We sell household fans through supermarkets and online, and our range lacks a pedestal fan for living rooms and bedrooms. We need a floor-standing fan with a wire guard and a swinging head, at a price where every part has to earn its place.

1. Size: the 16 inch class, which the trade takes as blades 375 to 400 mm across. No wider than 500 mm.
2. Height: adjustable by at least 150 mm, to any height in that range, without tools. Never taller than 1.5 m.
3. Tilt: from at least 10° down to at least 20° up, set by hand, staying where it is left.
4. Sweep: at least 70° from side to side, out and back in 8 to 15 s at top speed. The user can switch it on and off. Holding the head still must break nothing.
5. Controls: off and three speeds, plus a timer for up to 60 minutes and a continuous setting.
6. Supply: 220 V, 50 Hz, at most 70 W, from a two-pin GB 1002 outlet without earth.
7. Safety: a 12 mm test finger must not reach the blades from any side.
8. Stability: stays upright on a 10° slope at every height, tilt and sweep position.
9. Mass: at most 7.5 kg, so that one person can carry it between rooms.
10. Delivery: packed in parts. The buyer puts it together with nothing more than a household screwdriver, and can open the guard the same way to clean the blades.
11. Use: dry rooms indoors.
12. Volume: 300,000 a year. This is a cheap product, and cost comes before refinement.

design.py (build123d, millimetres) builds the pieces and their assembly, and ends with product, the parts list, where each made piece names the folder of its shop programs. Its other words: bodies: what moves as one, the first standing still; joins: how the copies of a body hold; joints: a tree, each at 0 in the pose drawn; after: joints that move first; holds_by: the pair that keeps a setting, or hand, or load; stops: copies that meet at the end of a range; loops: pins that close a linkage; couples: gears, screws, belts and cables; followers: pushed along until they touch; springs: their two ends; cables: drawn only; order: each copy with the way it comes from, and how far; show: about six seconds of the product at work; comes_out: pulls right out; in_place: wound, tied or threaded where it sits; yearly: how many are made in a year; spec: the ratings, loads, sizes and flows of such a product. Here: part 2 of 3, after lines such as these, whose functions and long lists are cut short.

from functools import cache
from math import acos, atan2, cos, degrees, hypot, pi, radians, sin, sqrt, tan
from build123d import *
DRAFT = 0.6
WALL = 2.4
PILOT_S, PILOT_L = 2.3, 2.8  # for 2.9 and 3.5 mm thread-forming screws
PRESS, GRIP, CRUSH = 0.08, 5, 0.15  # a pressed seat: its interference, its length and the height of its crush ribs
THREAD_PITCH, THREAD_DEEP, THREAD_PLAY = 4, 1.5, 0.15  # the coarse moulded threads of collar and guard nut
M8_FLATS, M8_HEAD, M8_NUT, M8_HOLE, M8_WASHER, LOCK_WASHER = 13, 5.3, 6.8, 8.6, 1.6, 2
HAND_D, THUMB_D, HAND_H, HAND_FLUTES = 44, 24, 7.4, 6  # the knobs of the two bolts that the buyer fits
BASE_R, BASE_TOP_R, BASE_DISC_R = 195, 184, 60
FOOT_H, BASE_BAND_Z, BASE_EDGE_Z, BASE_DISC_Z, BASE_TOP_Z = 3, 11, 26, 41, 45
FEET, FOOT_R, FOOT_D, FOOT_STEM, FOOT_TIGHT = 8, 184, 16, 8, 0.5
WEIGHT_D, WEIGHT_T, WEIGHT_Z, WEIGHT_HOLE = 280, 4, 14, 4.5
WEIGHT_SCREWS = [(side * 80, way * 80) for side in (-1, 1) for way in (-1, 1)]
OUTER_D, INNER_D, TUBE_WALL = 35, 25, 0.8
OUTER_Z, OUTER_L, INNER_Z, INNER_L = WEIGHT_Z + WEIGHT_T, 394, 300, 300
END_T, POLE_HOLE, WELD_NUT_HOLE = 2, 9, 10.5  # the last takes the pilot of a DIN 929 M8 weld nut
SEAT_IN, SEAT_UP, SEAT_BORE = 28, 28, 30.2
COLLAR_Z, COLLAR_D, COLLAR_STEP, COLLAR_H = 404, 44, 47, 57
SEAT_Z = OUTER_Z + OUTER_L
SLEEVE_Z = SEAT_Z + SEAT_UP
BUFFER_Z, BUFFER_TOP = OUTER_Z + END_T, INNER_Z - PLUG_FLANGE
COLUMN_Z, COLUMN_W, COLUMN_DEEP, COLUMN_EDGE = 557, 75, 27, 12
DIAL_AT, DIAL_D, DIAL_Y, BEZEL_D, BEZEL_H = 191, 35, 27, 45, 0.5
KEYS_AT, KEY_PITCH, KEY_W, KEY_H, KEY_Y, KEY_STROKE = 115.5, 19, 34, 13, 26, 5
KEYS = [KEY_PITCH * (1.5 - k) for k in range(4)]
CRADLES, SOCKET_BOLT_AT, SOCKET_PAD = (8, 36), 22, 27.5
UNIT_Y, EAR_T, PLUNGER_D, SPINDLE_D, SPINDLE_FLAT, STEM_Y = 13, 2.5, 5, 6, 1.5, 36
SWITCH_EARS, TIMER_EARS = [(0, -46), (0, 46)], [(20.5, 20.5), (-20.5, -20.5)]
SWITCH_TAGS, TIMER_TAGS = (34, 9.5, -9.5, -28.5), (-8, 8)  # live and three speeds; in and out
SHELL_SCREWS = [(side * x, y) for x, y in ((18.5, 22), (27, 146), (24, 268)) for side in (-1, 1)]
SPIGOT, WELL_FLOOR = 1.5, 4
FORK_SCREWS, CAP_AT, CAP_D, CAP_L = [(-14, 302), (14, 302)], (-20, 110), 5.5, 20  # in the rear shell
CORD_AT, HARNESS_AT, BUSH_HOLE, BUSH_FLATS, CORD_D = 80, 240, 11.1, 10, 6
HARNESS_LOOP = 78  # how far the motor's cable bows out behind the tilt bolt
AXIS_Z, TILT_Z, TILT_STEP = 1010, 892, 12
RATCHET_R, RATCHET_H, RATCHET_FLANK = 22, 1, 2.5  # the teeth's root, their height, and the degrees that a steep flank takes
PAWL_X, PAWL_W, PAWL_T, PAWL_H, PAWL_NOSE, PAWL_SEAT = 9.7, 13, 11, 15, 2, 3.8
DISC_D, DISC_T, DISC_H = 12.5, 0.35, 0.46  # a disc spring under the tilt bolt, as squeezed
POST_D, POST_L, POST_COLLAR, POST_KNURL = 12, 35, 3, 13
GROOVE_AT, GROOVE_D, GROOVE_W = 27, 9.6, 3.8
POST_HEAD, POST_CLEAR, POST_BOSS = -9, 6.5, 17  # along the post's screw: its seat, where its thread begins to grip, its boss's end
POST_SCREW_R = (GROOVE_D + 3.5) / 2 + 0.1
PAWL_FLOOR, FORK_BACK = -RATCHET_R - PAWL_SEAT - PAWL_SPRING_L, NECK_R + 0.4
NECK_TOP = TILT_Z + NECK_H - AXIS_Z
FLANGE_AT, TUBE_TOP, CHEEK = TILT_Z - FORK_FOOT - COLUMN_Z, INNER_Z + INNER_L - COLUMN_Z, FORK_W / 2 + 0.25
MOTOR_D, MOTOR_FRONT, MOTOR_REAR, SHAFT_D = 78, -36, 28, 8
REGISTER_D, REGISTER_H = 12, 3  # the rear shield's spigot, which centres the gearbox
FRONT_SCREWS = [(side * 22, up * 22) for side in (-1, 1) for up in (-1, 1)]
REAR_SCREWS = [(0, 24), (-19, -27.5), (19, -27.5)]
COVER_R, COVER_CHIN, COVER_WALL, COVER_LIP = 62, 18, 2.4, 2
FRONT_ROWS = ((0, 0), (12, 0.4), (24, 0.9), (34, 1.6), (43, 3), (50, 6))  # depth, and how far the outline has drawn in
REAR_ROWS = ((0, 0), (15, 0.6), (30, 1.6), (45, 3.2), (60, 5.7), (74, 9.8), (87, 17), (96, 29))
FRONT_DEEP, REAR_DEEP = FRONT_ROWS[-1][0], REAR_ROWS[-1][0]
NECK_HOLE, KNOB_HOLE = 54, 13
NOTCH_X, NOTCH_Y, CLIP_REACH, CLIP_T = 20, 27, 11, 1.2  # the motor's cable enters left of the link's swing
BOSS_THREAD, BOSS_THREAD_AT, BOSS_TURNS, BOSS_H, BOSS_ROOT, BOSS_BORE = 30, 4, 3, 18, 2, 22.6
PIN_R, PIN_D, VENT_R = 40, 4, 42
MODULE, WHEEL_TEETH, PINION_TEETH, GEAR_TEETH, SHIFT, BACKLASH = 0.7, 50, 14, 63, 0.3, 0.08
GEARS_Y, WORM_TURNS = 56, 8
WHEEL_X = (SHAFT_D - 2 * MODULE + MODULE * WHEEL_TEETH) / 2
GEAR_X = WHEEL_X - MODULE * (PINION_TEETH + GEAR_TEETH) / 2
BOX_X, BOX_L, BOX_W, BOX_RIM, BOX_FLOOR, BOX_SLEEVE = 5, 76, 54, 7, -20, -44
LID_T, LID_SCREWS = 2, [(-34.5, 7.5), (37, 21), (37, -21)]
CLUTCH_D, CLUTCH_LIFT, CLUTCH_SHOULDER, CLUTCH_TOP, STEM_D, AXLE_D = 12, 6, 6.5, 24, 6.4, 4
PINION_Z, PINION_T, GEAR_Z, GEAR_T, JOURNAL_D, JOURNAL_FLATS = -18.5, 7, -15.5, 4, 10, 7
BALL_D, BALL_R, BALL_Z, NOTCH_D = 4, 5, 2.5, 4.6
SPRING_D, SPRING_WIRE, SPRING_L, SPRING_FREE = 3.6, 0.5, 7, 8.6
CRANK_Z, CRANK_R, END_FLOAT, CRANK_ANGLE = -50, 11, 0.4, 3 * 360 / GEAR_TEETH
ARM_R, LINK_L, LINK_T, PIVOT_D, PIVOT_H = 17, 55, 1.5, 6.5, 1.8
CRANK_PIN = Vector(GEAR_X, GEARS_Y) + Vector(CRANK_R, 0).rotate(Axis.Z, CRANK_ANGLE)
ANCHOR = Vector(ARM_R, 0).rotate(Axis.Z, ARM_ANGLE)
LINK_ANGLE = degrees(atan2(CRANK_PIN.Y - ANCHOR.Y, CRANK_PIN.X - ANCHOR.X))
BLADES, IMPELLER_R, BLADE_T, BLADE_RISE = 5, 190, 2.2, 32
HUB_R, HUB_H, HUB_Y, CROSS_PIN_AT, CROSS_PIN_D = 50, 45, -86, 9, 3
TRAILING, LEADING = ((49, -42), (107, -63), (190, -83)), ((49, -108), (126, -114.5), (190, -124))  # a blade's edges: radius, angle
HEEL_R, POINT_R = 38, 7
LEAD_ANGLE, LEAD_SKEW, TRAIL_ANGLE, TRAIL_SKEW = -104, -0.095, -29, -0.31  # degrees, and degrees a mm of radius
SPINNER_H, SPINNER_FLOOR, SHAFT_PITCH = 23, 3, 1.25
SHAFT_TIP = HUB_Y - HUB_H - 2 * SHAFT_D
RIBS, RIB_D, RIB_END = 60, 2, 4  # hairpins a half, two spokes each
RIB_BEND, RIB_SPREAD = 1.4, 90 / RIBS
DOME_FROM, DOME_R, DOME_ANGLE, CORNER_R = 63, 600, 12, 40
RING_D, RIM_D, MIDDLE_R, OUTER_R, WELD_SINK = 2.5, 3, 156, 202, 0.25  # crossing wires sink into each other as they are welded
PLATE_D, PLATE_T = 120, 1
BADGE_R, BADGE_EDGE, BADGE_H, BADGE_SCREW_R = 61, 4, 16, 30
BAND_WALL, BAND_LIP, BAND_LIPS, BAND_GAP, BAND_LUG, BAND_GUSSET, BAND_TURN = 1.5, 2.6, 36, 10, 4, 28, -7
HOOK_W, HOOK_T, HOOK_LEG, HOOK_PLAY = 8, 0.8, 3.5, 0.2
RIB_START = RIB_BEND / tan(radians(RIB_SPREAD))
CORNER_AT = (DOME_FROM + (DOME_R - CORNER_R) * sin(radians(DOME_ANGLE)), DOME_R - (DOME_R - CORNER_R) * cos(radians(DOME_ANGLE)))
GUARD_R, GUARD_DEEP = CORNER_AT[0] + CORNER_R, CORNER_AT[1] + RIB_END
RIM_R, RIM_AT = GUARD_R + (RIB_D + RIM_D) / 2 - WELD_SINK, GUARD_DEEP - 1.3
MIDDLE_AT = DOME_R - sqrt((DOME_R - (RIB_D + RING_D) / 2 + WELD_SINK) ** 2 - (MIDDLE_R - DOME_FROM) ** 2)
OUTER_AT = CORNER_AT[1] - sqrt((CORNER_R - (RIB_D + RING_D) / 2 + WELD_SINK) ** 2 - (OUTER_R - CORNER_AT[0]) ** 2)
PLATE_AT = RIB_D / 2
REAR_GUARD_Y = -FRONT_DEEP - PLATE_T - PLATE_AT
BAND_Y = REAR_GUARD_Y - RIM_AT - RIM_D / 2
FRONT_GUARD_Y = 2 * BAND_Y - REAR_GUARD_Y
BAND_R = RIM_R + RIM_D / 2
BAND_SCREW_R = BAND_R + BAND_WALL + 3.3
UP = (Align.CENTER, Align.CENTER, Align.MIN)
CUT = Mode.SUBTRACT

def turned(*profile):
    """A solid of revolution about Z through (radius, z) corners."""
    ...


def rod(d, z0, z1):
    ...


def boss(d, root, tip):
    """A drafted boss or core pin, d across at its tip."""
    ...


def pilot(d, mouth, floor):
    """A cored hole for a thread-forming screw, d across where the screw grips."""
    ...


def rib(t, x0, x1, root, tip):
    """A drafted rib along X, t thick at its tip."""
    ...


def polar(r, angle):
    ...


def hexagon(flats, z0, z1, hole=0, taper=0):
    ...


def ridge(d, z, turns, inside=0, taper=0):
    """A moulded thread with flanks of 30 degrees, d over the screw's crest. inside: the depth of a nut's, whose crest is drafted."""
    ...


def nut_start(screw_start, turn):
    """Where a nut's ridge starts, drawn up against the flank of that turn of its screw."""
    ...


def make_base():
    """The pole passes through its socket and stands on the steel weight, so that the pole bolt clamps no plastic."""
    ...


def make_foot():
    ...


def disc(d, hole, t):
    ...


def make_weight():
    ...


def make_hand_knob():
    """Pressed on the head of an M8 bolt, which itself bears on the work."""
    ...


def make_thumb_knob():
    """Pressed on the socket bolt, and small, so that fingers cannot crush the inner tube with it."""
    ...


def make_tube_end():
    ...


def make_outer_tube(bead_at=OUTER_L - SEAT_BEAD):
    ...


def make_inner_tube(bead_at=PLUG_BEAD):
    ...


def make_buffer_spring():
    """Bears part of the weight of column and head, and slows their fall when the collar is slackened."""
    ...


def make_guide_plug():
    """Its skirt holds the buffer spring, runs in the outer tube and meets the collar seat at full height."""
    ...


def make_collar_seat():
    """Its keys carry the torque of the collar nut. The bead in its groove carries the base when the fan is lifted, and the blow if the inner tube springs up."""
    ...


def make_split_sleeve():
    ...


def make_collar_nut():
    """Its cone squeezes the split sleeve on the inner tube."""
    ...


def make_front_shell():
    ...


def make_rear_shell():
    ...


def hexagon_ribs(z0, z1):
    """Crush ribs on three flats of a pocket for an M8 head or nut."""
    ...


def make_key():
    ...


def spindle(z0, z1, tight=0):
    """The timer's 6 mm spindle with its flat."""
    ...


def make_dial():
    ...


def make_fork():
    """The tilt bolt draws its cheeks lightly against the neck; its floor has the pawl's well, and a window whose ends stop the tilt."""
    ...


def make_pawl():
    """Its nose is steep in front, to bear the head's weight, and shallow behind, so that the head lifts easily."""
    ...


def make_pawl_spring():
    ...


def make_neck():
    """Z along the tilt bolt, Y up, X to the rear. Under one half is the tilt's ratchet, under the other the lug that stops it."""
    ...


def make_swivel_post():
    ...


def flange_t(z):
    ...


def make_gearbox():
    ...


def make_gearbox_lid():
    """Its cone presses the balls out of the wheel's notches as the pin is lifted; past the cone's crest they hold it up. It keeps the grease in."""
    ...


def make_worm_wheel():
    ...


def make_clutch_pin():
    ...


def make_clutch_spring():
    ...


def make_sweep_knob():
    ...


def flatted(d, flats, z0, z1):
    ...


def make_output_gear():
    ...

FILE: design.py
def make_crank():
    hub, pivot = BOX_SLEEVE - END_FLOAT - CRANK_Z, NECK_TOP + PIVOT_H - 0.1 - CRANK_Z
    with BuildPart() as crank:
        add([rod(2 * CRANK_R + 10, -LID_T, 0), boss(JOURNAL_D + 4.4, 0, hub)])
        with Locations((CRANK_R, 0)):
            add([boss(PIVOT_D + 2, 0, 3), boss(PIVOT_D + 2, -LID_T, pivot), rod(PIVOT_D, pivot - PIVOT_H, pivot)])
            add(pilot(PILOT_S, pivot - PIVOT_H, 3), mode=CUT)
        add([flatted(JOURNAL_D + 0.1, JOURNAL_FLATS + 0.06, 0, hub), rod(3.2, -LID_T, 0)], mode=CUT)
    return crank.part


LINK_W, LINK_EYE, LINK_HOLE = 9, 13, 6.7


def make_link():
    with BuildPart() as link:
        with BuildSketch():
            Rectangle(LINK_L, LINK_W, align=(Align.MIN, Align.CENTER))
            with Locations((0, 0), (LINK_L, 0)):
                Circle(LINK_EYE / 2)
                Circle(LINK_HOLE / 2, mode=CUT)
        extrude(amount=LINK_T)
    return link.part


# ---- Motor covers. Each lies with Y up and Z out from their seam, which passes through the swivel post.


def cover_section(z, drawn):
    """Round above, with a squarer chin below."""
    r, points = COVER_R - drawn, []
    for k in range(24):
        x, y = polar(1, k * 15 - 90)
        full = (abs(x) ** 3 + abs(y) ** 3) ** (-1 / 3)
        points.append(Vector(r * x, r * y, z) if y > 0 else Vector(r * x * full, (r + COVER_CHIN) * y * full, z))
    return Wire([Edge.make_spline(points, periodic=True, parameters=list(range(25)))])


@cache
def cover_body(rows, inset=0):
    """A cover's outer form or, with inset, the room in it."""
    depth, start = rows[-1][0], -2 * COVER_LIP * bool(inset)
    return Solid.make_loft([cover_section(start + z / depth * (depth - inset - start), drawn + inset) for z, drawn in rows])


def cover_lip(z0, z1, inset):
    return Solid.make_loft([cover_section(z0, inset), cover_section(z1, inset)])


def neck_opening(harness=False):
    with BuildPart() as opening:
        with BuildSketch(Plane.XZ.offset(COVER_R - 10)):
            Circle(NECK_HOLE / 2)
            if harness:
                SlotCenterPoint((NOTCH_X, NOTCH_Y / 2), (NOTCH_X, NOTCH_Y), CORD_D + 4)
        extrude(amount=COVER_CHIN + 15)
    return opening.part


def vents():
    with BuildSketch() as slots:
        for k in range(3):
            SlotArc(Edge.make_circle(VENT_R, start_angle=115 + 120 * k, end_angle=185 + 120 * k), 5)
    return slots.sketch


def make_front_cover():
    motor = -MOTOR_FRONT
    with BuildPart() as cover:
        add(cover_body(FRONT_ROWS))
        add(cover_lip(-COVER_LIP, 0, COVER_WALL / 2 + 0.1))
        add(cover_body(FRONT_ROWS, COVER_WALL), mode=CUT)
        add(neck_opening(), mode=CUT)
        with Locations(*FRONT_SCREWS):
            add(boss(12.4, FRONT_DEEP - 1, motor))
            add([boss(8.6, FRONT_DEEP, motor + WALL), rod(4.5, motor, FRONT_DEEP)], mode=CUT)
        extrude(Pos(0, 0, FRONT_DEEP) * vents(), -COVER_WALL, mode=CUT)
        with Locations((0, 0, FRONT_DEEP)):
            with PolarLocations(PIN_R, 3, 90):
                add(boss(PIN_D - 0.3, 0, PLATE_T + 0.6))
            add([rod(BOSS_THREAD, 0, BOSS_ROOT), rod(BOSS_THREAD - 2 * THREAD_DEEP, 0, BOSS_H)])
            add(ridge(BOSS_THREAD, BOSS_THREAD_AT, BOSS_TURNS))
            add(boss(BOSS_BORE, -COVER_WALL, BOSS_H), mode=CUT)
    return cover.part


def make_rear_cover():
    with BuildPart() as cover:
        add(cover_body(REAR_ROWS))
        add(cover_body(REAR_ROWS, COVER_WALL), mode=CUT)
        add(cover_lip(0, COVER_LIP + 0.2, COVER_WALL / 2), mode=CUT)
        add(neck_opening(harness=True), mode=CUT)
        with Locations(Location((-WHEEL_X, 0, GEARS_Y), (-90, 0, 0))):
            add(rod(KNOB_HOLE, 0, COVER_R), mode=CUT)
        with BuildSketch(Plane.XY.offset(REAR_DEEP)):
            Circle(1.9)
            for y, length in ((21, 26), (14, 40), (7, 48), (-7, 50), (-14, 50), (-21, 48), (-28, 44), (-35, 34)):
                with Locations((0, y)):
                    SlotOverall(length, 3)
        extrude(amount=-COVER_WALL, mode=CUT)
    return cover.part


NUT_D, NUT_H, NUT_TURNS = 64, 16, 0.95
NUT_THREAD_AT = nut_start(BOSS_THREAD_AT - PLATE_T, 1)


def make_guard_nut():
    """Its thread is just under one turn, so that two straight cores form it."""
    with BuildPart() as nut:
        add([rod(NUT_D, 0, WALL), boss(BOSS_THREAD + 5.6, 0, NUT_H)])
        with BuildPart():
            with PolarLocations(0, 6):
                add(rib(2, BOSS_THREAD / 2, NUT_D / 2, 0, NUT_H))
            Cone(NUT_D / 2 - 1, NUT_D / 2 - 6, NUT_H, align=UP, mode=Mode.INTERSECT)
        add([boss(BOSS_THREAD + 2 * THREAD_PLAY, end, NUT_THREAD_AT + THREAD_PITCH / 2) for end in (0, NUT_H)], mode=CUT)
        add(ridge(BOSS_THREAD, NUT_THREAD_AT, NUT_TURNS, THREAD_DEEP))
    return nut.part


# ---- Impeller


def blade_face():
    """The back of a blade, carried on past its outline: a cambered screw surface."""
    def point(r, u):
        lead, trail = LEAD_ANGLE + LEAD_SKEW * r, TRAIL_ANGLE + TRAIL_SKEW * r
        return Vector(*polar(r, lead + u * (trail - lead)), 3 + BLADE_RISE * (0.65 * u + 0.3 * u * u))
    return Face.make_bezier_surface([[point(r, u) for u in (-0.25, 0.125, 0.5, 0.875, 1.25)] for r in (42, 96, 150, 204)])


def blade_plan():
    trailing, leading = ([polar(r, angle) for r, angle in edge] for edge in (TRAILING, LEADING))
    with BuildSketch() as plan:
        with BuildLine():
            ThreePointArc(*trailing)
            RadiusArc(trailing[-1], leading[-1], IMPELLER_R)
            ThreePointArc(*leading)
            Line(leading[0], trailing[0])
        make_face()
        fillet(plan.vertices().sort_by(Axis.Y)[0], HEEL_R)
        fillet(plan.vertices().sort_by(Axis.X)[0], POINT_R)
    return plan.sketch


def hub_body(inset=0):
    with BuildPart() as hub:
        add(boss(2 * (HUB_R - inset), 0, HUB_H - inset))
        fillet(hub.edges().sort_by(Axis.Z)[-1], 4 - inset)
    return hub.part


def blade_back(plan):
    return (blade_face() & Solid.extrude(plan.face(), (0, 0, 2 * HUB_H))).faces()[0]


def prism(face, depth):
    return Solid.extrude(face, (0, 0, depth)).transform_geometry(Matrix())


def make_impeller():
    blade, shadow = (prism(blade_back(blade_plan()), depth) for depth in (BLADE_T, -HUB_H))
    root = shadow & boss(2 * HUB_R + 1.2, HUB_H, 0)  # behind a blade the hub is drafted the other way
    with BuildPart() as impeller:
        add(hub_body())
        with PolarLocations(0, BLADES):
            add(blade)
            add(root)
        with BuildPart(mode=CUT):
            add(hub_body(WALL))
            add(boss(SHAFT_D + 6, HUB_H, CROSS_PIN_AT - 4), mode=CUT)
            with PolarLocations(0, BLADES, 18):
                add(rib(1.3, 0, HUB_R, HUB_H, HUB_H - 16), mode=CUT)
        add(rod(SHAFT_D + 0.1, 0, HUB_H), mode=CUT)
        add(rib(CROSS_PIN_D + 0.1, -SHAFT_D - 1, SHAFT_D + 1, 0, CROSS_PIN_AT + CROSS_PIN_D / 2), mode=CUT)
    return impeller.part


def make_blade_nut():
    """A grip round a steel M8 left-hand nut, which the shaft draws into its pocket."""
    with BuildPart() as nut:
        Cone(17, 13, SPINNER_H, align=UP)
        with BuildPart():  # grip ribs
            with PolarLocations(0, 8):
                add(rib(1.6, 0, 18, 0, SPINNER_H - 3))
            Cone(17, 16, SPINNER_H, align=UP, mode=Mode.INTERSECT)
        with BuildPart(mode=CUT):
            Cone(15, 11.4, SPINNER_H - 2, align=UP)
            add(boss(M8_FLATS + 5.6, SPINNER_H, 0), mode=CUT)
        add([turned((0, 0), (M8_HOLE / 2 + 0.2, 0), (M8_HOLE / 2, SPINNER_FLOOR), (0, SPINNER_FLOOR)), hexagon(M8_FLATS - PRESS, SPINNER_FLOOR, SPINNER_FLOOR + 2.5),
             hexagon(M8_FLATS - PRESS, SPINNER_FLOOR + 2.5, SPINNER_H, taper=-1)], mode=CUT)
        add(hexagon_ribs(SPINNER_FLOOR, SPINNER_FLOOR + M8_NUT - 1))
    return nut.part


# ---- Guard. Each half lies with Z toward its rim.


def make_rib():
    """A hairpin of wire, whose bend lies on the centre plate."""
    with BuildLine(Plane.XZ.rotated((0, 0, RIB_SPREAD))) as spoke:
        Line((RIB_START, 0), (DOME_FROM, 0))
        CenterArc((DOME_FROM, DOME_R), DOME_R, -90, DOME_ANGLE)
        CenterArc(CORNER_AT, CORNER_R, DOME_ANGLE - 90, 90 - DOME_ANGLE)
        Line((GUARD_R, CORNER_AT[1]), (GUARD_R, GUARD_DEEP))
    with BuildLine() as bend:
        CenterArc((hypot(RIB_START, RIB_BEND), 0), RIB_BEND, 90 + RIB_SPREAD, 180 - 2 * RIB_SPREAD)
    with BuildPart() as wire:
        with BuildSketch(Plane((*polar(GUARD_R, RIB_SPREAD), GUARD_DEEP))):
            Circle(RIB_D / 2)
        sweep(path=Wire([*spoke.edges(), *bend.edges(), *(edge.mirror(Plane.XZ) for edge in spoke.edges())]))
    return wire.part


def hoop(r, d):
    with BuildPart() as ring:
        Torus(r, d / 2)
    return ring.part


def make_middle_ring():
    return hoop(MIDDLE_R, RING_D)


def make_outer_ring():
    return hoop(OUTER_R, RING_D)

def make_rim_ring():
    return hoop(RIM_R, RIM_D)


REAR_PLATE_HOLE, PIN_HOLE, FRONT_PLATE_HOLE, BADGE_HOLE = 30.6, 4.6, 44, 3.2


def make_rear_plate():
    with BuildPart() as plate:
        add(disc(PLATE_D, REAR_PLATE_HOLE, PLATE_T))
        with PolarLocations(PIN_R, 3, 90):
            add(rod(PIN_HOLE, 0, PLATE_T), mode=CUT)
        extrude(vents(), PLATE_T, mode=CUT)
    return plate.part


def make_front_plate():
    with BuildPart() as plate:
        add(disc(PLATE_D, FRONT_PLATE_HOLE, PLATE_T))
        with PolarLocations(BADGE_SCREW_R, 3, 90):
            add(rod(BADGE_HOLE, 0, PLATE_T), mode=CUT)
    return plate.part


def badge_body(inset=0):
    with BuildPart() as dome:
        with BuildSketch(Plane.XZ) as section:
            with BuildLine():
                edge = (BADGE_R - 0.1 - inset, BADGE_EDGE - inset * 0.6)
                Polyline((0, BADGE_H - inset), (0, 0), (BADGE_R - inset, 0), edge)
                TangentArc((0, BADGE_H - inset), edge, tangent=(1, 0))
            make_face()
            fillet(section.vertices().sort_by(Axis.X)[-2], 3 - inset)
        revolve()
    return dome.part


def make_badge():
    with BuildPart() as badge:
        add(badge_body())
        add(badge_body(2), mode=CUT)
        with PolarLocations(BADGE_SCREW_R, 3, 90):
            add(boss(6, 12, -RIB_D))
            add(pilot(PILOT_S, -RIB_D, 10), mode=CUT)
    return badge.part


def make_guard_hook():
    """Flat wire, welded on top of the front rim ring; it hangs the guard on the rear ring while the band is off. Z to the front, Y up."""
    with BuildPart() as hook:
        with BuildSketch(Plane.YZ):
            with Locations((-HOOK_LEG, -HOOK_PLAY / 2)):
                for grow, mode in ((HOOK_T, Mode.ADD), (0, CUT)):
                    RectangleRounded(2 * (HOOK_LEG + grow), 2 * (RIM_D + grow) + HOOK_PLAY, RIM_D / 2 + grow, mode=mode)
        extrude(amount=HOOK_W / 2, both=True)
        split(bisect_by=Plane.XZ.offset(HOOK_LEG), keep=Keep.BOTTOM)
    return hook.part


def lug_pocket(side):
    """The way of the band's screw through one lug, and the room for its head or its nut."""
    with BuildPart() as pocket:
        with Locations(Plane((0, -BAND_SCREW_R, 0), x_dir=(0, -1, 0), z_dir=(side, 0, 0)).location):
            add([rib(5.7, -3.2, 8, BAND_GUSSET + 2, BAND_GAP / 2 + BAND_LUG), rod(3.4, BAND_GAP / 2, BAND_GUSSET)])
    return pocket.part

def make_rim_band():
    """Grips both rim rings; the screw through its lugs draws it shut, and their gussets keep the nut from turning."""
    half, step, lug, pocket = RIM_D + BAND_WALL, 360 / BAND_LIPS, BAND_GAP / 2 + BAND_LUG, HOOK_T + HOOK_PLAY
    section = [(-0.1, -half), (BAND_WALL - 0.1, -half), (BAND_WALL, 0), (BAND_WALL - 0.1, half), (-BAND_LIP, half), (-BAND_LIP, RIM_D), (-0.2, RIM_D)]
    gusset = [(BAND_GUSSET, -sqrt((BAND_R + 1) ** 2 - BAND_GUSSET**2)), (lug, -BAND_SCREW_R - 3.7)]
    with BuildPart() as band:
        for k in range(BAND_LIPS):
            with BuildSketch(Plane.XZ.rotated((0, 0, k * step - 90))):
                Polygon(*[(BAND_R + r, z * (-1) ** k) for r, z in section][::(-1) ** k], align=None)
            revolve(revolution_arc=step)
        with BuildSketch():
            Polygon(*[(side * x, y) for side in (-1, 1) for x, y in gusset[::-side]], align=None)
            Circle(BAND_R + 0.5, mode=CUT)
        extrude(amount=half, both=True, taper=DRAFT)
        add([lug_pocket(side) for side in (-1, 1)], mode=CUT)
        with Locations((0, -BAND_SCREW_R)):
            Box(BAND_GAP, 40, 20, mode=CUT)
        for grow, mode in ((BAND_WALL, Mode.ADD), (0, CUT)):  # it steps out over the guard's hook
            with BuildSketch(Plane.XY.rotated((0, 0, -BAND_TURN))):
                with Locations((0, BAND_R + pocket + grow)):
                    Rectangle(HOOK_W + 4 + 2 * grow, pocket + grow if grow else 10, align=(Align.CENTER, Align.MAX))
            extrude(amount=half if grow else 2 * half, both=True, taper=DRAFT if grow else -DRAFT, mode=mode)
    return band.part


# ---- Bought parts


def make_motor():
    """Z forward from the swivel post, Y up."""
    lug = NECK_TOP + POST_COLLAR
    with BuildPart() as motor:
        add(rod(MOTOR_D - 2, -MOTOR_REAR, -MOTOR_FRONT))
        fillet(motor.edges().filter_by(GeomType.CIRCLE), 2)
        add([rod(MOTOR_D, -6, 14), rod(26, 0, 6 - MOTOR_FRONT), rod(REGISTER_D, -MOTOR_REAR - REGISTER_H, 0)])  # stator stack, front bearing, spigot
        with BuildSketch(Plane.XZ.offset(-lug)):  # lug of the front shield for the swivel post
            SlotCenterPoint((0, 11), (0, 22), POST_D + 7)
        extrude(amount=-20)
        with Locations(Rot(-90, 0, 0)):
            add(rod(POST_D - 0.04, lug, lug + POST_KNURL + 1), mode=CUT)
        with Locations(*FRONT_SCREWS):
            add(rod(4, -MOTOR_FRONT - 10, -MOTOR_FRONT), mode=CUT)
        with Locations(*REAR_SCREWS):
            add(rod(4, -MOTOR_REAR, 10 - MOTOR_REAR), mode=CUT)
        add(rod(SHAFT_D + 0.03, -MOTOR_REAR - REGISTER_H, -SHAFT_TIP), mode=CUT)
    return motor.part


def make_motor_shaft():
    lead, start = pi * MODULE, -GEARS_Y - WORM_TURNS / 2 * pi * MODULE
    depth, flank = 2.25 * MODULE, tan(radians(20))
    width = lambda r: lead / 4 + BACKLASH / 2 + (r - SHAFT_D / 2 + MODULE) * flank
    with BuildPart() as groove:
        with BuildSketch(Plane.XZ):
            Polygon(*[(r, side * width(r)) for r, side in ((SHAFT_D / 2 - depth, -1), (SHAFT_D / 2 + 0.2, -1), (SHAFT_D / 2 + 0.2, 1), (SHAFT_D / 2 - depth, 1))], align=None)
        sweep(path=Edge.make_helix(lead, lead, SHAFT_D / 2), is_frenet=True)
    with BuildPart() as shaft:
        add(Rot(0, 0, 90) * rod(SHAFT_D, start + lead, -SHAFT_TIP))
        for k in range(WORM_TURNS):
            add(Pos(0, 0, start + (k + 0.5) * lead - lead) * groove.part, mode=CUT)
        with Locations(Location((0, 0, CROSS_PIN_AT - HUB_Y), (0, 90, 0))):
            Cylinder(CROSS_PIN_D / 2, 2 * SHAFT_D, mode=CUT)
    return shaft.part


def make_cross_pin():
    with BuildPart() as pin:
        Cylinder(CROSS_PIN_D / 2, 16)
        Cylinder(CROSS_PIN_D / 2 - 0.6, 16, mode=CUT)
        Box(0.4, CROSS_PIN_D, 16, align=(Align.CENTER, Align.MAX, Align.CENTER), mode=CUT)
    return pin.part


CAPACITOR_EAR, CAPACITOR_LEAD = 24.5, 20


def make_capacitor():
    with BuildPart() as case:
        Box(37, 26, 15, align=UP)
        with BuildSketch():
            with Locations((23, 0)):
                RectangleRounded(13, 12, 4)
            with Locations((CAPACITOR_EAR, 0)):
                Circle(2.15, mode=CUT)
        extrude(amount=2.5)
        with Locations(*[Location((x, 0, 7.5), (-90, 0, 0)) for x in (-9, 9)]):
            add(rod(1.8, 0, CAPACITOR_LEAD))
    return case.part


def unit_ears(places):
    with BuildPart() as ears:
        with BuildSketch(Plane.XY.offset(UNIT_Y)):
            SlotCenterPoint((0, 0), places[0], 9)
            with Locations(*places):
                Circle(1.6, mode=CUT)
        extrude(amount=-EAR_T)
    return ears.part


def make_switch():
    with BuildPart() as switch:
        with Locations((0, 0, 1)):
            Box(20, 80, 18, align=UP)
        add(unit_ears(SWITCH_EARS))
        with Locations(*[(0, y) for y in KEYS]):
            add([rod(PLUNGER_D + 0.1, 15, 19), rod(8.2, 13 - KEY_STROKE, 15)], mode=CUT)
        with Locations(*[(0, y, -1.5) for y in SWITCH_TAGS]):
            Box(4.8, 0.8, 5)
    return switch.part


def make_switch_plunger():
    return turned((0, 13), (4, 13), (4, 15), (PLUNGER_D / 2, 15), (PLUNGER_D / 2, STEM_Y), (0, STEM_Y))


def make_timer():
    with BuildPart() as timer:
        add([rod(46, 1, 20), unit_ears(TIMER_EARS)])
        add([rod(SPINDLE_D + 0.1, 15, 20), rod(10.2, 13, 15)], mode=CUT)
        with Locations(*[(x, -15, -1.5) for x in TIMER_TAGS]):
            Box(4.8, 0.8, 5)
    return timer.part


def make_timer_spindle():
    with BuildPart() as part:
        add([rod(10, 13, 15), rod(SPINDLE_D, 15, DIAL_Y - 1), spindle(DIAL_Y - 1, STEM_Y)])
    return part.part


def make_crimp_cap():
    """A closed-end splice; Z from its mouth to its tip."""
    return turned((0, CAP_L), (0, CAP_L - 1), (2.1, CAP_L - 1), (2.1, 10), (3.8, 7), (3.8, 0), (4.5, 0), (4.5, 7), (CAP_D / 2, 10), (CAP_D / 2, CAP_L))


def make_crimp_sleeve():
    return Pos(0, 0, 10) * disc(4.2, 3.2, CAP_L - 11)


def make_cord_bush():
    with BuildPart() as bush:
        add(turned((0, -9), (BUSH_HOLE / 2 - 0.9, -9), (BUSH_HOLE / 2 + 0.5, -WALL - 0.1), (BUSH_HOLE / 2 - 0.1, -WALL - 0.1), (BUSH_HOLE / 2 - 0.1, 0), (0, 0)))
        Box(20, BUSH_FLATS - 0.2, 30, mode=Mode.INTERSECT)
        add(flatted(14.1, 12.4, 0, 6))
        add(rod(CORD_D, -9, 6), mode=CUT)
        with Locations((0, 0, -9)):
            Box(20, 0.3, 9, align=UP, mode=CUT)
    return bush.part


def make_cable_clip():
    """Its doubled tab lies under a screw; the cable runs along Y."""
    with BuildPart() as clip:
        with BuildSketch(Plane.XZ):
            with Locations((-5, 0)):
                Rectangle(CLIP_REACH + 5, 2 * CLIP_T, align=(Align.MIN, Align.MIN))
            with Locations((CLIP_REACH, CORD_D / 2 + CLIP_T)):
                Circle(CORD_D / 2 + CLIP_T + 0.1)
                Circle(CORD_D / 2, mode=CUT)
        extrude(amount=4.7, both=True)
        add(rod(4.3, 0, 2 * CLIP_T), mode=CUT)
    return clip.part


def make_weld_nut():
    with BuildPart() as nut:
        add([hexagon(14, 0, 6.5, 8), Pos(0, 0, -0.9) * disc(WELD_NUT_HOLE - 0.1, 8, 0.9)])
    return nut.part


def make_plug():
    """Two flat pins to GB 1002: 6.4 x 1.5 x 16 at 12.7 mm."""
    with BuildPart() as plug:
        with BuildSketch():
            RectangleRounded(28, 20, 3)
        extrude(amount=24)
        with Locations((0, 0, 24)):
            Cone(6, 4, 16, align=UP)
        with Locations((-6.35, 0, -8), (6.35, 0, -8)):
            Box(1.5, 6.4, 16)
    return plug.part


def screw(d, length, head, high, pointed=True):
    """A pan head screw with a cross recess."""
    point = (0.1 * d, 0.8 * d) if pointed else (0.39 * d, 0.12 * d)
    with BuildPart() as part:
        add(turned((0, -length), (point[0], -length), (d / 2, point[1] - length), (d / 2, 0), (head / 2, 0), (head / 2, high / 2), (head / 3, high), (0, high)))
        with Locations((0, 0, high)):
            Box(head / 2, d / 5, high, mode=CUT)
            Box(d / 5, head / 2, high, mode=CUT)
    return part.part


def lock_nut(d, flats, high, overall):
    with BuildPart() as nut:
        add([hexagon(flats, 0, high, d), Pos(0, 0, high) * disc(0.9 * flats, d, overall - high)])
    return nut.part


def bolt(d, length, flats, high):
    with BuildPart() as part:
        add([hexagon(flats, 0, high), rod(d, -length, 0)])
    return part.part


# ---- Places

FLIP = Rot(180, 0, 0)
FRONT, BACK = Rot(90, 0, 0), Rot(90, 180, 0)  # a piece's Z to the front or to the back, its Y up
HEAD = Pos(0, 0, AXIS_Z)
GEARS = HEAD * Pos(0, GEARS_Y)
COLUMN_FRONT, COLUMN_BACK = Pos(0, 0, COLUMN_Z) * FRONT, Pos(0, 0, COLUMN_Z) * BACK
SWITCH, TIMER = COLUMN_FRONT * Pos(0, KEYS_AT), COLUMN_FRONT * Pos(0, DIAL_AT)
REAR_GUARD, FRONT_GUARD = HEAD * Pos(0, REAR_GUARD_Y) * FRONT, HEAD * Pos(0, FRONT_GUARD_Y) * BACK
BAND = HEAD * Pos(0, BAND_Y) * FRONT * Rot(0, 0, BAND_TURN)
BAND_SCREW = BAND * Pos(0, -BAND_SCREW_R) * Rot(0, 90, 0)
TILT = Pos(0, 0, TILT_Z) * Rot(0, 90, 0)
CRANK = GEARS * Pos(GEAR_X, 0) * Rot(0, 0, CRANK_ANGLE)
PIVOTS = [HEAD * Pos(ANCHOR) * Pos(0, 0, NECK_TOP + PIVOT_H), HEAD * Pos(CRANK_PIN) * Pos(0, 0, NECK_TOP - 0.1) * FLIP]
CAPACITOR = GEARS * Pos(*LID_SCREWS[0], BOX_RIM + LID_T) * Rot(0, 0, 180) * Pos(-CAPACITOR_EAR, 0)
FLANGE_SEATS = [HEAD * BACK * Pos(-x, z, MOTOR_REAR + flange_t(z)) for x, z in REAR_SCREWS]
PLUG = Pos(0, BASE_R + 75, 10) * FRONT
POLE_BOLT, SOCKET_BOLT = Pos(0, 0, WEIGHT_Z - LOCK_WASHER) * FLIP, COLUMN_BACK * Pos(0, SOCKET_BOLT_AT, SOCKET_PAD + M8_WASHER)
CAP = COLUMN_BACK * Pos(*CAP_AT, COLUMN_DEEP - WALL - 1 - CAP_L)
PAWL = Pos(PAWL_X, 0, TILT_Z - RATCHET_R)
SPINNER = HEAD * FRONT * Pos(0, 0, HUB_H - HUB_Y)

if __name__ == "__main__":
    foot, wire, key, plunger, bush = make_foot(), make_rib(), make_key(), make_switch_plunger(), make_cord_bush()
    middle_ring, outer_ring, rim_ring = make_middle_ring(), make_outer_ring(), make_rim_ring()
    small, large, m4 = screw(2.9, 9.5, 5.5, 2.4), screw(3.5, 13, 6.6, 2.9), screw(4, 10, 8, 3.1, False)
    ball, link_washer = Solid.make_sphere(BALL_D / 2), disc(9, 3.2, 0.8)
    tilt_washer = turned((3.1, DISC_H - DISC_T), (DISC_D / 2, 0), (DISC_D / 2, DISC_T), (3.1, DISC_H))
    on_head, m8_nut = Pos(0, 0, M8_HEAD + WALL - HAND_H), hexagon(M8_FLATS, 0, M8_NUT, 8)
    assembly = Compound(children=[
        Location() * make_base(),  # Base-1
        *[place * foot for place in PolarLocations(FOOT_R, FEET)],  # Foot
        Pos(0, 0, WEIGHT_Z) * make_weight(),  # Weight-1
        *[Pos(x, y, WEIGHT_Z) * FLIP * large for x, y in WEIGHT_SCREWS],  # Weight screw
        Pos(0, 0, WEIGHT_Z - LOCK_WASHER) * disc(14.8, 8.1, LOCK_WASHER),  # Pole washer-1
        POLE_BOLT * bolt(8, 20, M8_FLATS, M8_HEAD),  # Pole bolt-1
        POLE_BOLT * on_head * make_hand_knob(),  # Hand knob-1
        SOCKET_BOLT * on_head * make_thumb_knob(),  # Thumb knob-1
        Pos(0, 0, OUTER_Z) * make_outer_tube(),  # Outer tube-1
        Pos(0, 0, OUTER_Z) * make_tube_end(),  # Tube end-1
        Pos(0, 0, OUTER_Z + END_T) * make_weld_nut(),  # Weld nut-1
        Pos(0, 0, BUFFER_Z) * make_buffer_spring(),  # Buffer spring-1
        Pos(0, 0, SEAT_Z) * make_collar_seat(),  # Collar seat-1
        Pos(0, 0, SLEEVE_Z) * make_split_sleeve(),  # Split sleeve-1
        Pos(0, 0, COLLAR_Z) * make_collar_nut(),  # Collar nut-1
        Pos(0, 0, INNER_Z) * make_inner_tube(),  # Inner tube-1
        Pos(0, 0, INNER_Z) * make_guide_plug(),  # Guide plug-1
        COLUMN_FRONT * make_front_shell(),  # Front shell-1
        COLUMN_BACK * make_rear_shell(),  # Rear shell-1
        *[COLUMN_BACK * Pos(x, y, WELL_FLOOR) * large for x, y in SHELL_SCREWS],  # Shell screw
        COLUMN_FRONT * Pos(0, SOCKET_BOLT_AT, INNER_D / 2) * m8_nut,  # Socket nut-1
        SOCKET_BOLT * Pos(0, 0, -M8_WASHER) * disc(16, 8.4, M8_WASHER),  # Socket washer-1
        SOCKET_BOLT * bolt(8, 50, M8_FLATS, M8_HEAD),  # Socket bolt-1
        CAP * make_crimp_cap(),  # Crimp cap-1
        CAP * make_crimp_sleeve(),  # Crimp sleeve-1
        SWITCH * make_switch(),  # Speed switch-1
        *[SWITCH * Pos(0, y) * plunger for y in KEYS],  # Switch plunger
        *[SWITCH * Pos(0, y, KEY_Y) * key for y in KEYS],  # Key
        TIMER * make_timer(),  # Timer-1
        TIMER * make_timer_spindle(),  # Timer spindle-1
        TIMER * Pos(0, 0, DIAL_Y) * make_dial(),  # Dial-1
        *[unit * Pos(x, y, UNIT_Y - EAR_T) * FLIP * small for unit, ears in ((SWITCH, SWITCH_EARS), (TIMER, TIMER_EARS)) for x, y in ears],  # Unit screw
        *[COLUMN_BACK * Pos(0, y, COLUMN_DEEP) * bush for y in (CORD_AT, HARNESS_AT)],  # Cord bush
        PLUG * make_plug(),  # Mains plug-1
        Pos(0, 0, TILT_Z) * make_fork(),  # Fork-1
        *[COLUMN_BACK * Pos(x, y, FORK_BACK + WALL) * screw(3.5, 9.5, 6.6, 2.9) for x, y in FORK_SCREWS],  # Fork screw
        PAWL * make_pawl(),  # Pawl-1
        Pos(PAWL_X, 0, TILT_Z + PAWL_FLOOR) * make_pawl_spring(),  # Pawl spring-1
        Pos(0, 0, TILT_Z) * Plane.YZ.location * make_neck(),  # Neck-1
        *[TILT * side * Pos(0, 0, CHEEK) * tilt_washer for side in (Location(), FLIP)],  # Tilt washer
        TILT * FLIP * Pos(0, 0, CHEEK + DISC_H) * bolt(6, 60, 10, 4),  # Tilt bolt-1
        TILT * Pos(0, 0, CHEEK + DISC_H) * lock_nut(6, 10, 5.2, 7),  # Tilt nut-1
        HEAD * Pos(POST_HEAD, -POST_SCREW_R, NECK_TOP - GROOVE_AT) * Rot(0, -90, 0) * screw(3.5, 25, 6.6, 2.9),  # Post screw-1
        HEAD * Pos(0, 0, NECK_TOP) * make_swivel_post(),  # Swivel post-1
        HEAD * FRONT * make_motor(),  # Motor-1
        HEAD * FRONT * make_motor_shaft(),  # Motor shaft-1
        HEAD * Pos(0, HUB_Y - CROSS_PIN_AT) * Rot(0, 90, 0) * make_cross_pin(),  # Cross pin-1

        GEARS * make_gearbox(),  # Gearbox-1
        FLANGE_SEATS[1] * make_cable_clip(),  # Cable clip-1
        *[seat * Pos(0, 0, 2 * CLIP_T * (k == 1)) * m4 for k, seat in enumerate(FLANGE_SEATS)],  # Gearbox screw
        GEARS * Pos(WHEEL_X, 0) * make_worm_wheel(),  # Worm wheel-1
        GEARS * Pos(WHEEL_X, 0) * make_clutch_pin(),  # Clutch pin-1
        *[GEARS * Pos(WHEEL_X + side * BALL_R, 0, BALL_Z) * ball for side in (1, -1)],  # Ball
        GEARS * Pos(WHEEL_X - SPRING_L / 2, 0, BALL_Z) * Rot(0, 90, 0) * make_clutch_spring(),  # Clutch spring-1
        GEARS * Pos(WHEEL_X, 0, CLUTCH_TOP) * make_sweep_knob(),  # Sweep knob-1
        GEARS * Pos(WHEEL_X, 0, CLUTCH_TOP + 2) * small,  # Knob screw-1
        CRANK * make_output_gear(),  # Output gear-1
        CRANK * Pos(0, 0, CRANK_Z) * make_crank(),  # Crank-1
        CRANK * Pos(0, 0, CRANK_Z - LID_T) * FLIP * small,  # Crank screw-1
        HEAD * Pos(ANCHOR) * Pos(0, 0, NECK_TOP + 0.1) * Rot(0, 0, LINK_ANGLE) * make_link(),  # Link-1
        *[place * link_washer for place in PIVOTS],  # Link washer
        *[place * Pos(0, 0, 0.8) * small for place in PIVOTS],  # Link screw
        GEARS * make_gearbox_lid(),  # Gearbox lid-1
        CAPACITOR * make_capacitor(),  # Capacitor-1
        *[GEARS * Pos(x, y, BOX_RIM + LID_T + 2.5 * (x < 0)) * large for x, y in LID_SCREWS],  # Lid screw
        HEAD * FRONT * make_front_cover(),  # Front cover-1
        *[HEAD * FRONT * Pos(x, z, WALL - MOTOR_FRONT) * m4 for x, z in FRONT_SCREWS],  # Front cover screw
        HEAD * BACK * make_rear_cover(),  # Rear cover-1
        HEAD * BACK * Pos(0, 0, REAR_DEEP) * large,  # Rear cover screw-1
        HEAD * FRONT * Pos(0, 0, FRONT_DEEP) * make_rear_plate(),  # Rear plate-1

        HEAD * FRONT * Pos(0, 0, FRONT_DEEP + PLATE_T) * make_guard_nut(),  # Guard nut-1
        HEAD * FRONT * Pos(0, 0, -HUB_Y) * make_impeller(),  # Impeller-1
        SPINNER * make_blade_nut(),  # Blade nut-1
        SPINNER * Pos(0, 0, SPINNER_FLOOR) * m8_nut,  # Shaft nut-1
        *[half * Rot(0, 0, k * 360 / RIBS) * wire for half in (REAR_GUARD, FRONT_GUARD) for k in range(RIBS)],  # Rib
        *[half * Pos(0, 0, MIDDLE_AT) * middle_ring for half in (REAR_GUARD, FRONT_GUARD)],  # Middle ring
        *[half * Pos(0, 0, OUTER_AT) * outer_ring for half in (REAR_GUARD, FRONT_GUARD)],  # Outer ring
        *[half * Pos(0, 0, RIM_AT) * rim_ring for half in (REAR_GUARD, FRONT_GUARD)],  # Rim ring
        FRONT_GUARD * Pos(0, 0, PLATE_AT) * make_front_plate(),  # Front plate-1
        HEAD * Pos(0, FRONT_GUARD_Y - RIB_D / 2) * FRONT * make_badge(),  # Badge-1
        *[FRONT_GUARD * place * Pos(0, 0, PLATE_AT + PLATE_T) * small for place in PolarLocations(BADGE_SCREW_R, 3, 90)],  # Badge screw
        HEAD * Pos(0, BAND_Y, BAND_R) * FRONT * make_guard_hook(),  # Guard hook-1
        BAND * make_rim_band(),  # Rim band-1
        BAND_SCREW * Pos(0, 0, BAND_GAP / 2 + BAND_LUG) * screw(3, 30, 5.6, 2.4, False),  # Band screw-1
        BAND_SCREW * FLIP * Pos(0, 0, BAND_GAP / 2 + BAND_LUG) * Rot(0, 0, 90) * lock_nut(3, 5.5, 2.4, 4),  # Band nut-1
    ])

BLACK, GLOSS, WIRE = "black plastic", "#101012 plastic", "black paint"
MADE = {
    "Base": ("PP", GLOSS), "Foot": ("TPE", "black rubber"), "Weight": ("mild steel S235", "black paint"),
    "Outer tube": ("mild steel S235", WIRE), "Tube end": ("steel DC01", WIRE), "Inner tube": ("mild steel S235", "chrome"),
    "Guide plug": ("PP", BLACK), "Collar seat": ("PP", BLACK), "Split sleeve": ("acetal (POM)", BLACK), "Collar nut": ("PP", GLOSS),
    "Front shell": ("ABS V0", GLOSS), "Rear shell": ("ABS V0", GLOSS), "Key": ("ABS", BLACK), "Dial": ("ABS", BLACK),
    "Fork": ("PA6-GF30", BLACK), "Neck": ("ABS", BLACK), "Swivel post": ("cold-heading steel C10C", "zinc steel"),
    "Gearbox": ("PA6", "white plastic"), "Gearbox lid": ("PA6", "white plastic"), "Worm wheel": ("acetal (POM)", "white plastic"),
    "Clutch pin": ("PA6", "white plastic"), "Clutch spring": ("spring steel", "steel"), "Sweep knob": ("PP", BLACK),
    "Output gear": ("acetal (POM)", "white plastic"), "Crank": ("acetal (POM)", "white plastic"), "Link": ("steel DC01", "zinc steel"),
    "Front cover": ("PP V0", BLACK), "Rear cover": ("PP V0", BLACK), "Guard nut": ("PP", BLACK),
    "Impeller": ("SAN", "translucent #5560c0 plastic"), "Blade nut": ("PP", BLACK),
    "Rib": ("mild steel S235", WIRE), "Middle ring": ("mild steel S235", WIRE), "Outer ring": ("mild steel S235", WIRE), "Rim ring": ("mild steel S235", WIRE),
    "Rear plate": ("steel DC01", WIRE), "Front plate": ("steel DC01", WIRE), "Badge": ("ABS", GLOSS), "Rim band": ("PP", BLACK),
    "Guard hook": ("mild steel S235", WIRE), "Hand knob": ("PA6-GF30", BLACK), "Thumb knob": ("PA6-GF30", BLACK), "Buffer spring": ("spring steel", "steel"),
    "Pawl": ("acetal (POM)", BLACK), "Pawl spring": ("spring steel", "steel"),
}
MOTOR = "pedestal fan motor 220 V 60 W, 1250 rpm, three speeds, class II, with thermal fuse, worm shaft and M8 left-hand nose"
KEY_SWITCH = "four-key interlocking fan speed switch 250 V 1 A, with return springs"
TIMER_SWITCH = "clockwork timer switch 60 minutes, 250 V 2 A"
SPLICE = "closed-end crimp connector CE2, 300 V, for two cores of 0.75 mm2"


def thread(male, d, pitch, start, end):
    return {"male": male, "d": d, "pitch": pitch, "from": start, "to": end}


def copies(name, first, last=None):
    """Name-1 to Name-first, or Name-first to Name-last."""
    return [f"{name}-{k}" for k in (range(first, last + 1) if last else range(1, first + 1))]


def at(place, *point):
    return [round(v, 3) for v in (place * Pos(*point)).position]


def put(names, way, travel):
    return {"put": [names] if isinstance(names, str) else names, "from": way, "travel": travel}


def screwed(name, on_axis, *path):
    """A nut goes along its moulded thread on the first move from its place."""
    return {"put": [name], "path": list(path), "lead": THREAD_PITCH, "at": on_axis}


def lead(d, finish, *through):
    return {"d": d, "finish": finish + " plastic", "through": list(through)}


def tag(unit, x, y, way):
    """A lead's end on a tag behind the switch or the timer."""
    return ["column", at(unit, x, y, -4), way]


def cord(x=0):
    """The way of the mains cord, or of a core in it, from the plug through the lower bush."""
    return [["stand", at(PLUG, x, 0, 40), TO_FRONT], ["stand", [x, BASE_R - 10, BASE_EDGE_Z + 6], TO_FRONT], ["stand", [x, 70, 200], ABOVE],
            *[["column", at(COLUMN_BACK, -x, CORD_AT, COLUMN_DEEP + z), TO_FRONT] for z in (6, -9)]]


def harness(x=0):
    """The way of the motor's cable, or of a core in it, from the upper bush through the cover's notch and the clip; its loop leaves slack for tilt and sweep."""
    return [*[["column", at(COLUMN_BACK, -x, HARNESS_AT, COLUMN_DEEP + z), TO_REAR] for z in (-9, 6)], ["column", [x - NOTCH_X / 2, HARNESS_LOOP, TILT_Z - 30], ABOVE],
            ["head", at(HEAD, x - NOTCH_X, NOTCH_Y, -COVER_R - COVER_CHIN), ABOVE], *[["head", at(FLANGE_SEATS[1], CLIP_REACH - x, y, CORD_D / 2 + CLIP_T), ABOVE] for y in (-8, 5)]]


def to_motor(k):
    """One of the motor's four cores: up the column behind the timer, and on to its winding."""
    return [["column", at(TIMER, 8 + 2 * k, 20, -10), ABOVE], *harness(1.2 * k - 1.8), ["head", at(HEAD, 2 * k - 32, MOTOR_REAR, -14), TO_FRONT]]


TO_RIGHT, TO_LEFT, TO_REAR, TO_FRONT, ABOVE, BELOW = [1, 0, 0], [-1, 0, 0], [0, 1, 0], [0, -1, 0], [0, 0, 1], [0, 0, -1]
LEFT = {"left": True}
pieces = {name: {"folder": name.lower().replace(" ", "_"), "material": material, "finish": finish} for name, (material, finish) in MADE.items()}
pieces["Rim band"]["flexible"] = True
pieces["Outer tube"]["set"] = pieces["Inner tube"]["set"] = True
pieces |= {
    "Pole bolt": {"bought": "ISO4017 M8x20"},
    "Pole washer": {"bought": "spring lock washer M8, DIN 127 B, 8.1 x 14.8 x 2", "material": "zinc steel", "finish": "zinc steel", "grams": 1.6},
    "Socket bolt": {"bought": "ISO4017 M8x50"}, "Socket washer": {"bought": "ISO7089 M8"}, "Socket nut": {"bought": "ISO4032 M8"},
    "Shaft nut": {"bought": "hexagon nut DIN 934 M8 left-hand", "material": "steel", "finish": "zinc steel", "grams": 5, "threads": [thread(False, SHAFT_D, SHAFT_PITCH, [0, 0, 0], [0, 0, M8_NUT]) | LEFT]},
    "Crimp cap": {"bought": SPLICE, "material": "pa6", "finish": "white plastic", "grams": 0.3},
    "Crimp sleeve": {"bought": SPLICE, "material": "copper", "finish": "tin", "grams": 0.4},
    "Weld nut": {"bought": "hexagon weld nut DIN 929 M8", "material": "mild steel S235", "finish": "steel", "grams": 6, "threads": [thread(False, 8, 1.25, [0, 0, 0], [0, 0, 6.5])]},
    "Tilt bolt": {"bought": "ISO4017 M6x60"}, "Tilt nut": {"bought": "ISO7040 M6"},
    "Tilt washer": {"bought": "disc spring DIN 2093 C, 12.5 x 6.2 x 0.35, 151 N", "material": "spring steel", "finish": "blackened steel", "grams": 0.25, "flexible": True},
    "Link washer": {"bought": "large or penny washer ISO7093 M3, 9 x 0.8, zinc steel", "material": "steel", "finish": "zinc steel", "grams": 0.4},
    **{name: {"bought": "TAPPING 2.9x9.5"} for name in ("Unit screw", "Knob screw", "Crank screw", "Link screw", "Badge screw")},
    **{name: {"bought": "TAPPING 3.5x13"} for name in ("Shell screw", "Lid screw", "Rear cover screw", "Weight screw")},
    **{name: {"bought": "ISO7045 M4x10"} for name in ("Gearbox screw", "Front cover screw")},  # with a locking patch on their threads
    "Post screw": {"bought": "TAPPING 3.5x25"}, "Fork screw": {"bought": "TAPPING 3.5x9.5"},
    "Band screw": {"bought": "ISO7045 M3x30", "finish": "blackened steel"}, "Band nut": {"bought": "ISO10511 M3", "finish": "blackened steel"},
    "Ball": {"bought": "BALL 4"},
    "Cross pin": {"bought": "slotted spring pin ISO 8752 3 x 16, heavy duty, 6.32 kN", "material": "spring steel", "finish": "oiled spring steel", "grams": 0.5, "flexible": True},
    "Motor": {"bought": MOTOR, "material": "steel with copper", "finish": "zinc steel", "grams": 1200,
              "threads": [thread(False, 4, 0.7, [x, y, -MOTOR_FRONT], [x, y, -MOTOR_FRONT - 10]) for x, y in FRONT_SCREWS]
              + [thread(False, 4, 0.7, [x, y, -MOTOR_REAR], [x, y, 10 - MOTOR_REAR]) for x, y in REAR_SCREWS]},
    "Motor shaft": {"bought": MOTOR, "material": "steel", "finish": "steel", "grams": 75, "threads": [thread(True, SHAFT_D, SHAFT_PITCH, [0, 0, -SHAFT_TIP], [0, 0, -SHAFT_TIP - 20]) | LEFT]},
    "Capacitor": {"bought": "CBB61 film capacitor 1.5 uF 450 V with short leads", "material": "abs filled with film and resin", "finish": BLACK, "grams": 20},
    "Speed switch": {"bought": KEY_SWITCH, "material": "PA6", "finish": "white plastic", "grams": 28},
    "Switch plunger": {"bought": KEY_SWITCH, "material": "PA6", "finish": "white plastic", "grams": 1},
    "Timer": {"bought": TIMER_SWITCH, "material": "PC", "finish": "white plastic", "grams": 40},
    "Timer spindle": {"bought": TIMER_SWITCH, "material": "steel", "finish": "steel", "grams": 5},
    "Cable clip": {"bought": "nylon P-clip for 6 mm cable, hole 4.3", "material": "pa6", "finish": "white plastic", "grams": 0.6},
    "Cord bush": {"bought": "strain relief bushing, hole 11.1 x 10, round cord 6", "material": "pa6", "finish": BLACK, "grams": 1.2},
    "Mains plug": {"bought": "two-pin mains plug GB 1002, 6 A 250 V, 1.8 m cord 2 x 0.75 mm2", "material": "pvc", "finish": BLACK, "grams": 16},
}
REAR_RIBS, FRONT_RIBS = copies("Rib", RIBS), copies("Rib", RIBS + 1, 2 * RIBS)
REAR_HOLDERS = ["Rear plate-1", "Middle ring-1", "Outer ring-1", "Rim ring-1"]
FRONT_HOLDERS = ["Front plate-1", "Middle ring-2", "Outer ring-2", "Rim ring-2"]
CLUTCH_AT, CRANK_AT = at(GEARS, WHEEL_X, 0, 0), at(GEARS, GEAR_X, 0, 0)
LOWER = COLLAR_Z + COLLAR_H + THREAD_PITCH / 2 - COLUMN_Z
RAISE = SEAT_Z - SEAT_IN - INNER_Z
SWEEP_TURN = 360 * WHEEL_TEETH * GEAR_TEETH / PINION_TEETH  # of the shaft, for one sweep out and back

product = {
    "name": "Pedestal fan",
    "yearly": 300000,
    "pieces": pieces,
    "bodies": {
        "stand": ["Base-1"],
        "collar": ["Collar nut-1"],
        "column": ["Inner tube-1", "Guide plug-1", "Front shell-1", "Rear shell-1", *copies("Shell screw", 6), "Speed switch-1", "Timer-1", *copies("Unit screw", 4),
                   *copies("Cord bush", 2), "Crimp cap-1", "Crimp sleeve-1", "Socket nut-1", "Socket washer-1", "Socket bolt-1", "Thumb knob-1",
                   "Fork-1", *copies("Fork screw", 2), "Pawl spring-1", *copies("Tilt washer", 2), "Tilt bolt-1", "Tilt nut-1"],
        "pawl": ["Pawl-1"],
        "dial": ["Dial-1", "Timer spindle-1"],
        **{f"key {k}": [f"Key-{k}", f"Switch plunger-{k}"] for k in range(1, 5)},
        "neck": ["Neck-1", "Post screw-1", "Link washer-1", "Link screw-1"],
        "head": ["Motor-1", "Swivel post-1", "Gearbox-1", *copies("Gearbox screw", 3), "Cable clip-1", "Gearbox lid-1", "Capacitor-1", *copies("Lid screw", 3), "Front cover-1",
                 *copies("Front cover screw", 4), "Rear cover-1", "Rear cover screw-1", "Guard nut-1", *REAR_HOLDERS, *FRONT_HOLDERS, *REAR_RIBS, *FRONT_RIBS,
                 "Badge-1", *copies("Badge screw", 3), "Guard hook-1", "Rim band-1", "Band screw-1", "Band nut-1"],
        "rotor": ["Motor shaft-1", "Cross pin-1", "Impeller-1", "Blade nut-1", "Shaft nut-1"],
        "wheel": ["Worm wheel-1"],
        "clutch": ["Clutch pin-1", "Sweep knob-1", "Knob screw-1", "Clutch spring-1"],
        "ball 1": ["Ball-1"], "ball 2": ["Ball-2"],
        "crank": ["Output gear-1", "Crank-1", "Crank screw-1", "Link washer-2", "Link screw-2"],
        "link": ["Link-1"],
    },
    "joins": [
        *[[foot, "Base-1", "press"] for foot in copies("Foot", FEET)],
        ["Weld nut-1", "Tube end-1", "weld"],  # projection weld
        ["Tube end-1", "Outer tube-1", "weld"],  # TIG, the flush edges fused without filler
        ["Hand knob-1", "Pole bolt-1", "press"], ["Thumb knob-1", "Socket bolt-1", "press"],
        ["Socket nut-1", "Front shell-1", "press"], ["Shaft nut-1", "Blade nut-1", "press"], ["Crimp cap-1", "Rear shell-1", "press"],
        ["Collar seat-1", "Outer tube-1", "crimp"], ["Guide plug-1", "Inner tube-1", "crimp"],
        *[[f"Key-{k}", f"Switch plunger-{k}", "press"] for k in range(1, 5)], ["Dial-1", "Timer spindle-1", "press"],  # on crush ribs
        *[[bush, "Rear shell-1", "snap"] for bush in copies("Cord bush", 2)],
        ["Swivel post-1", "Motor-1", "press"],
        ["Cross pin-1", "Motor shaft-1", "press"],  # 3.4 across when free, drawn as closed by its hole
        *[[wire, holder, "weld"] for ribs, holders in ((REAR_RIBS, REAR_HOLDERS), (FRONT_RIBS, FRONT_HOLDERS)) for wire in ribs for holder in holders],  # resistance welds
        ["Guard hook-1", "Rim ring-2", "weld"],  # resistance weld
        *[["Rim band-1", ring, "clamp"] for ring in copies("Rim ring", 2)],
    ],
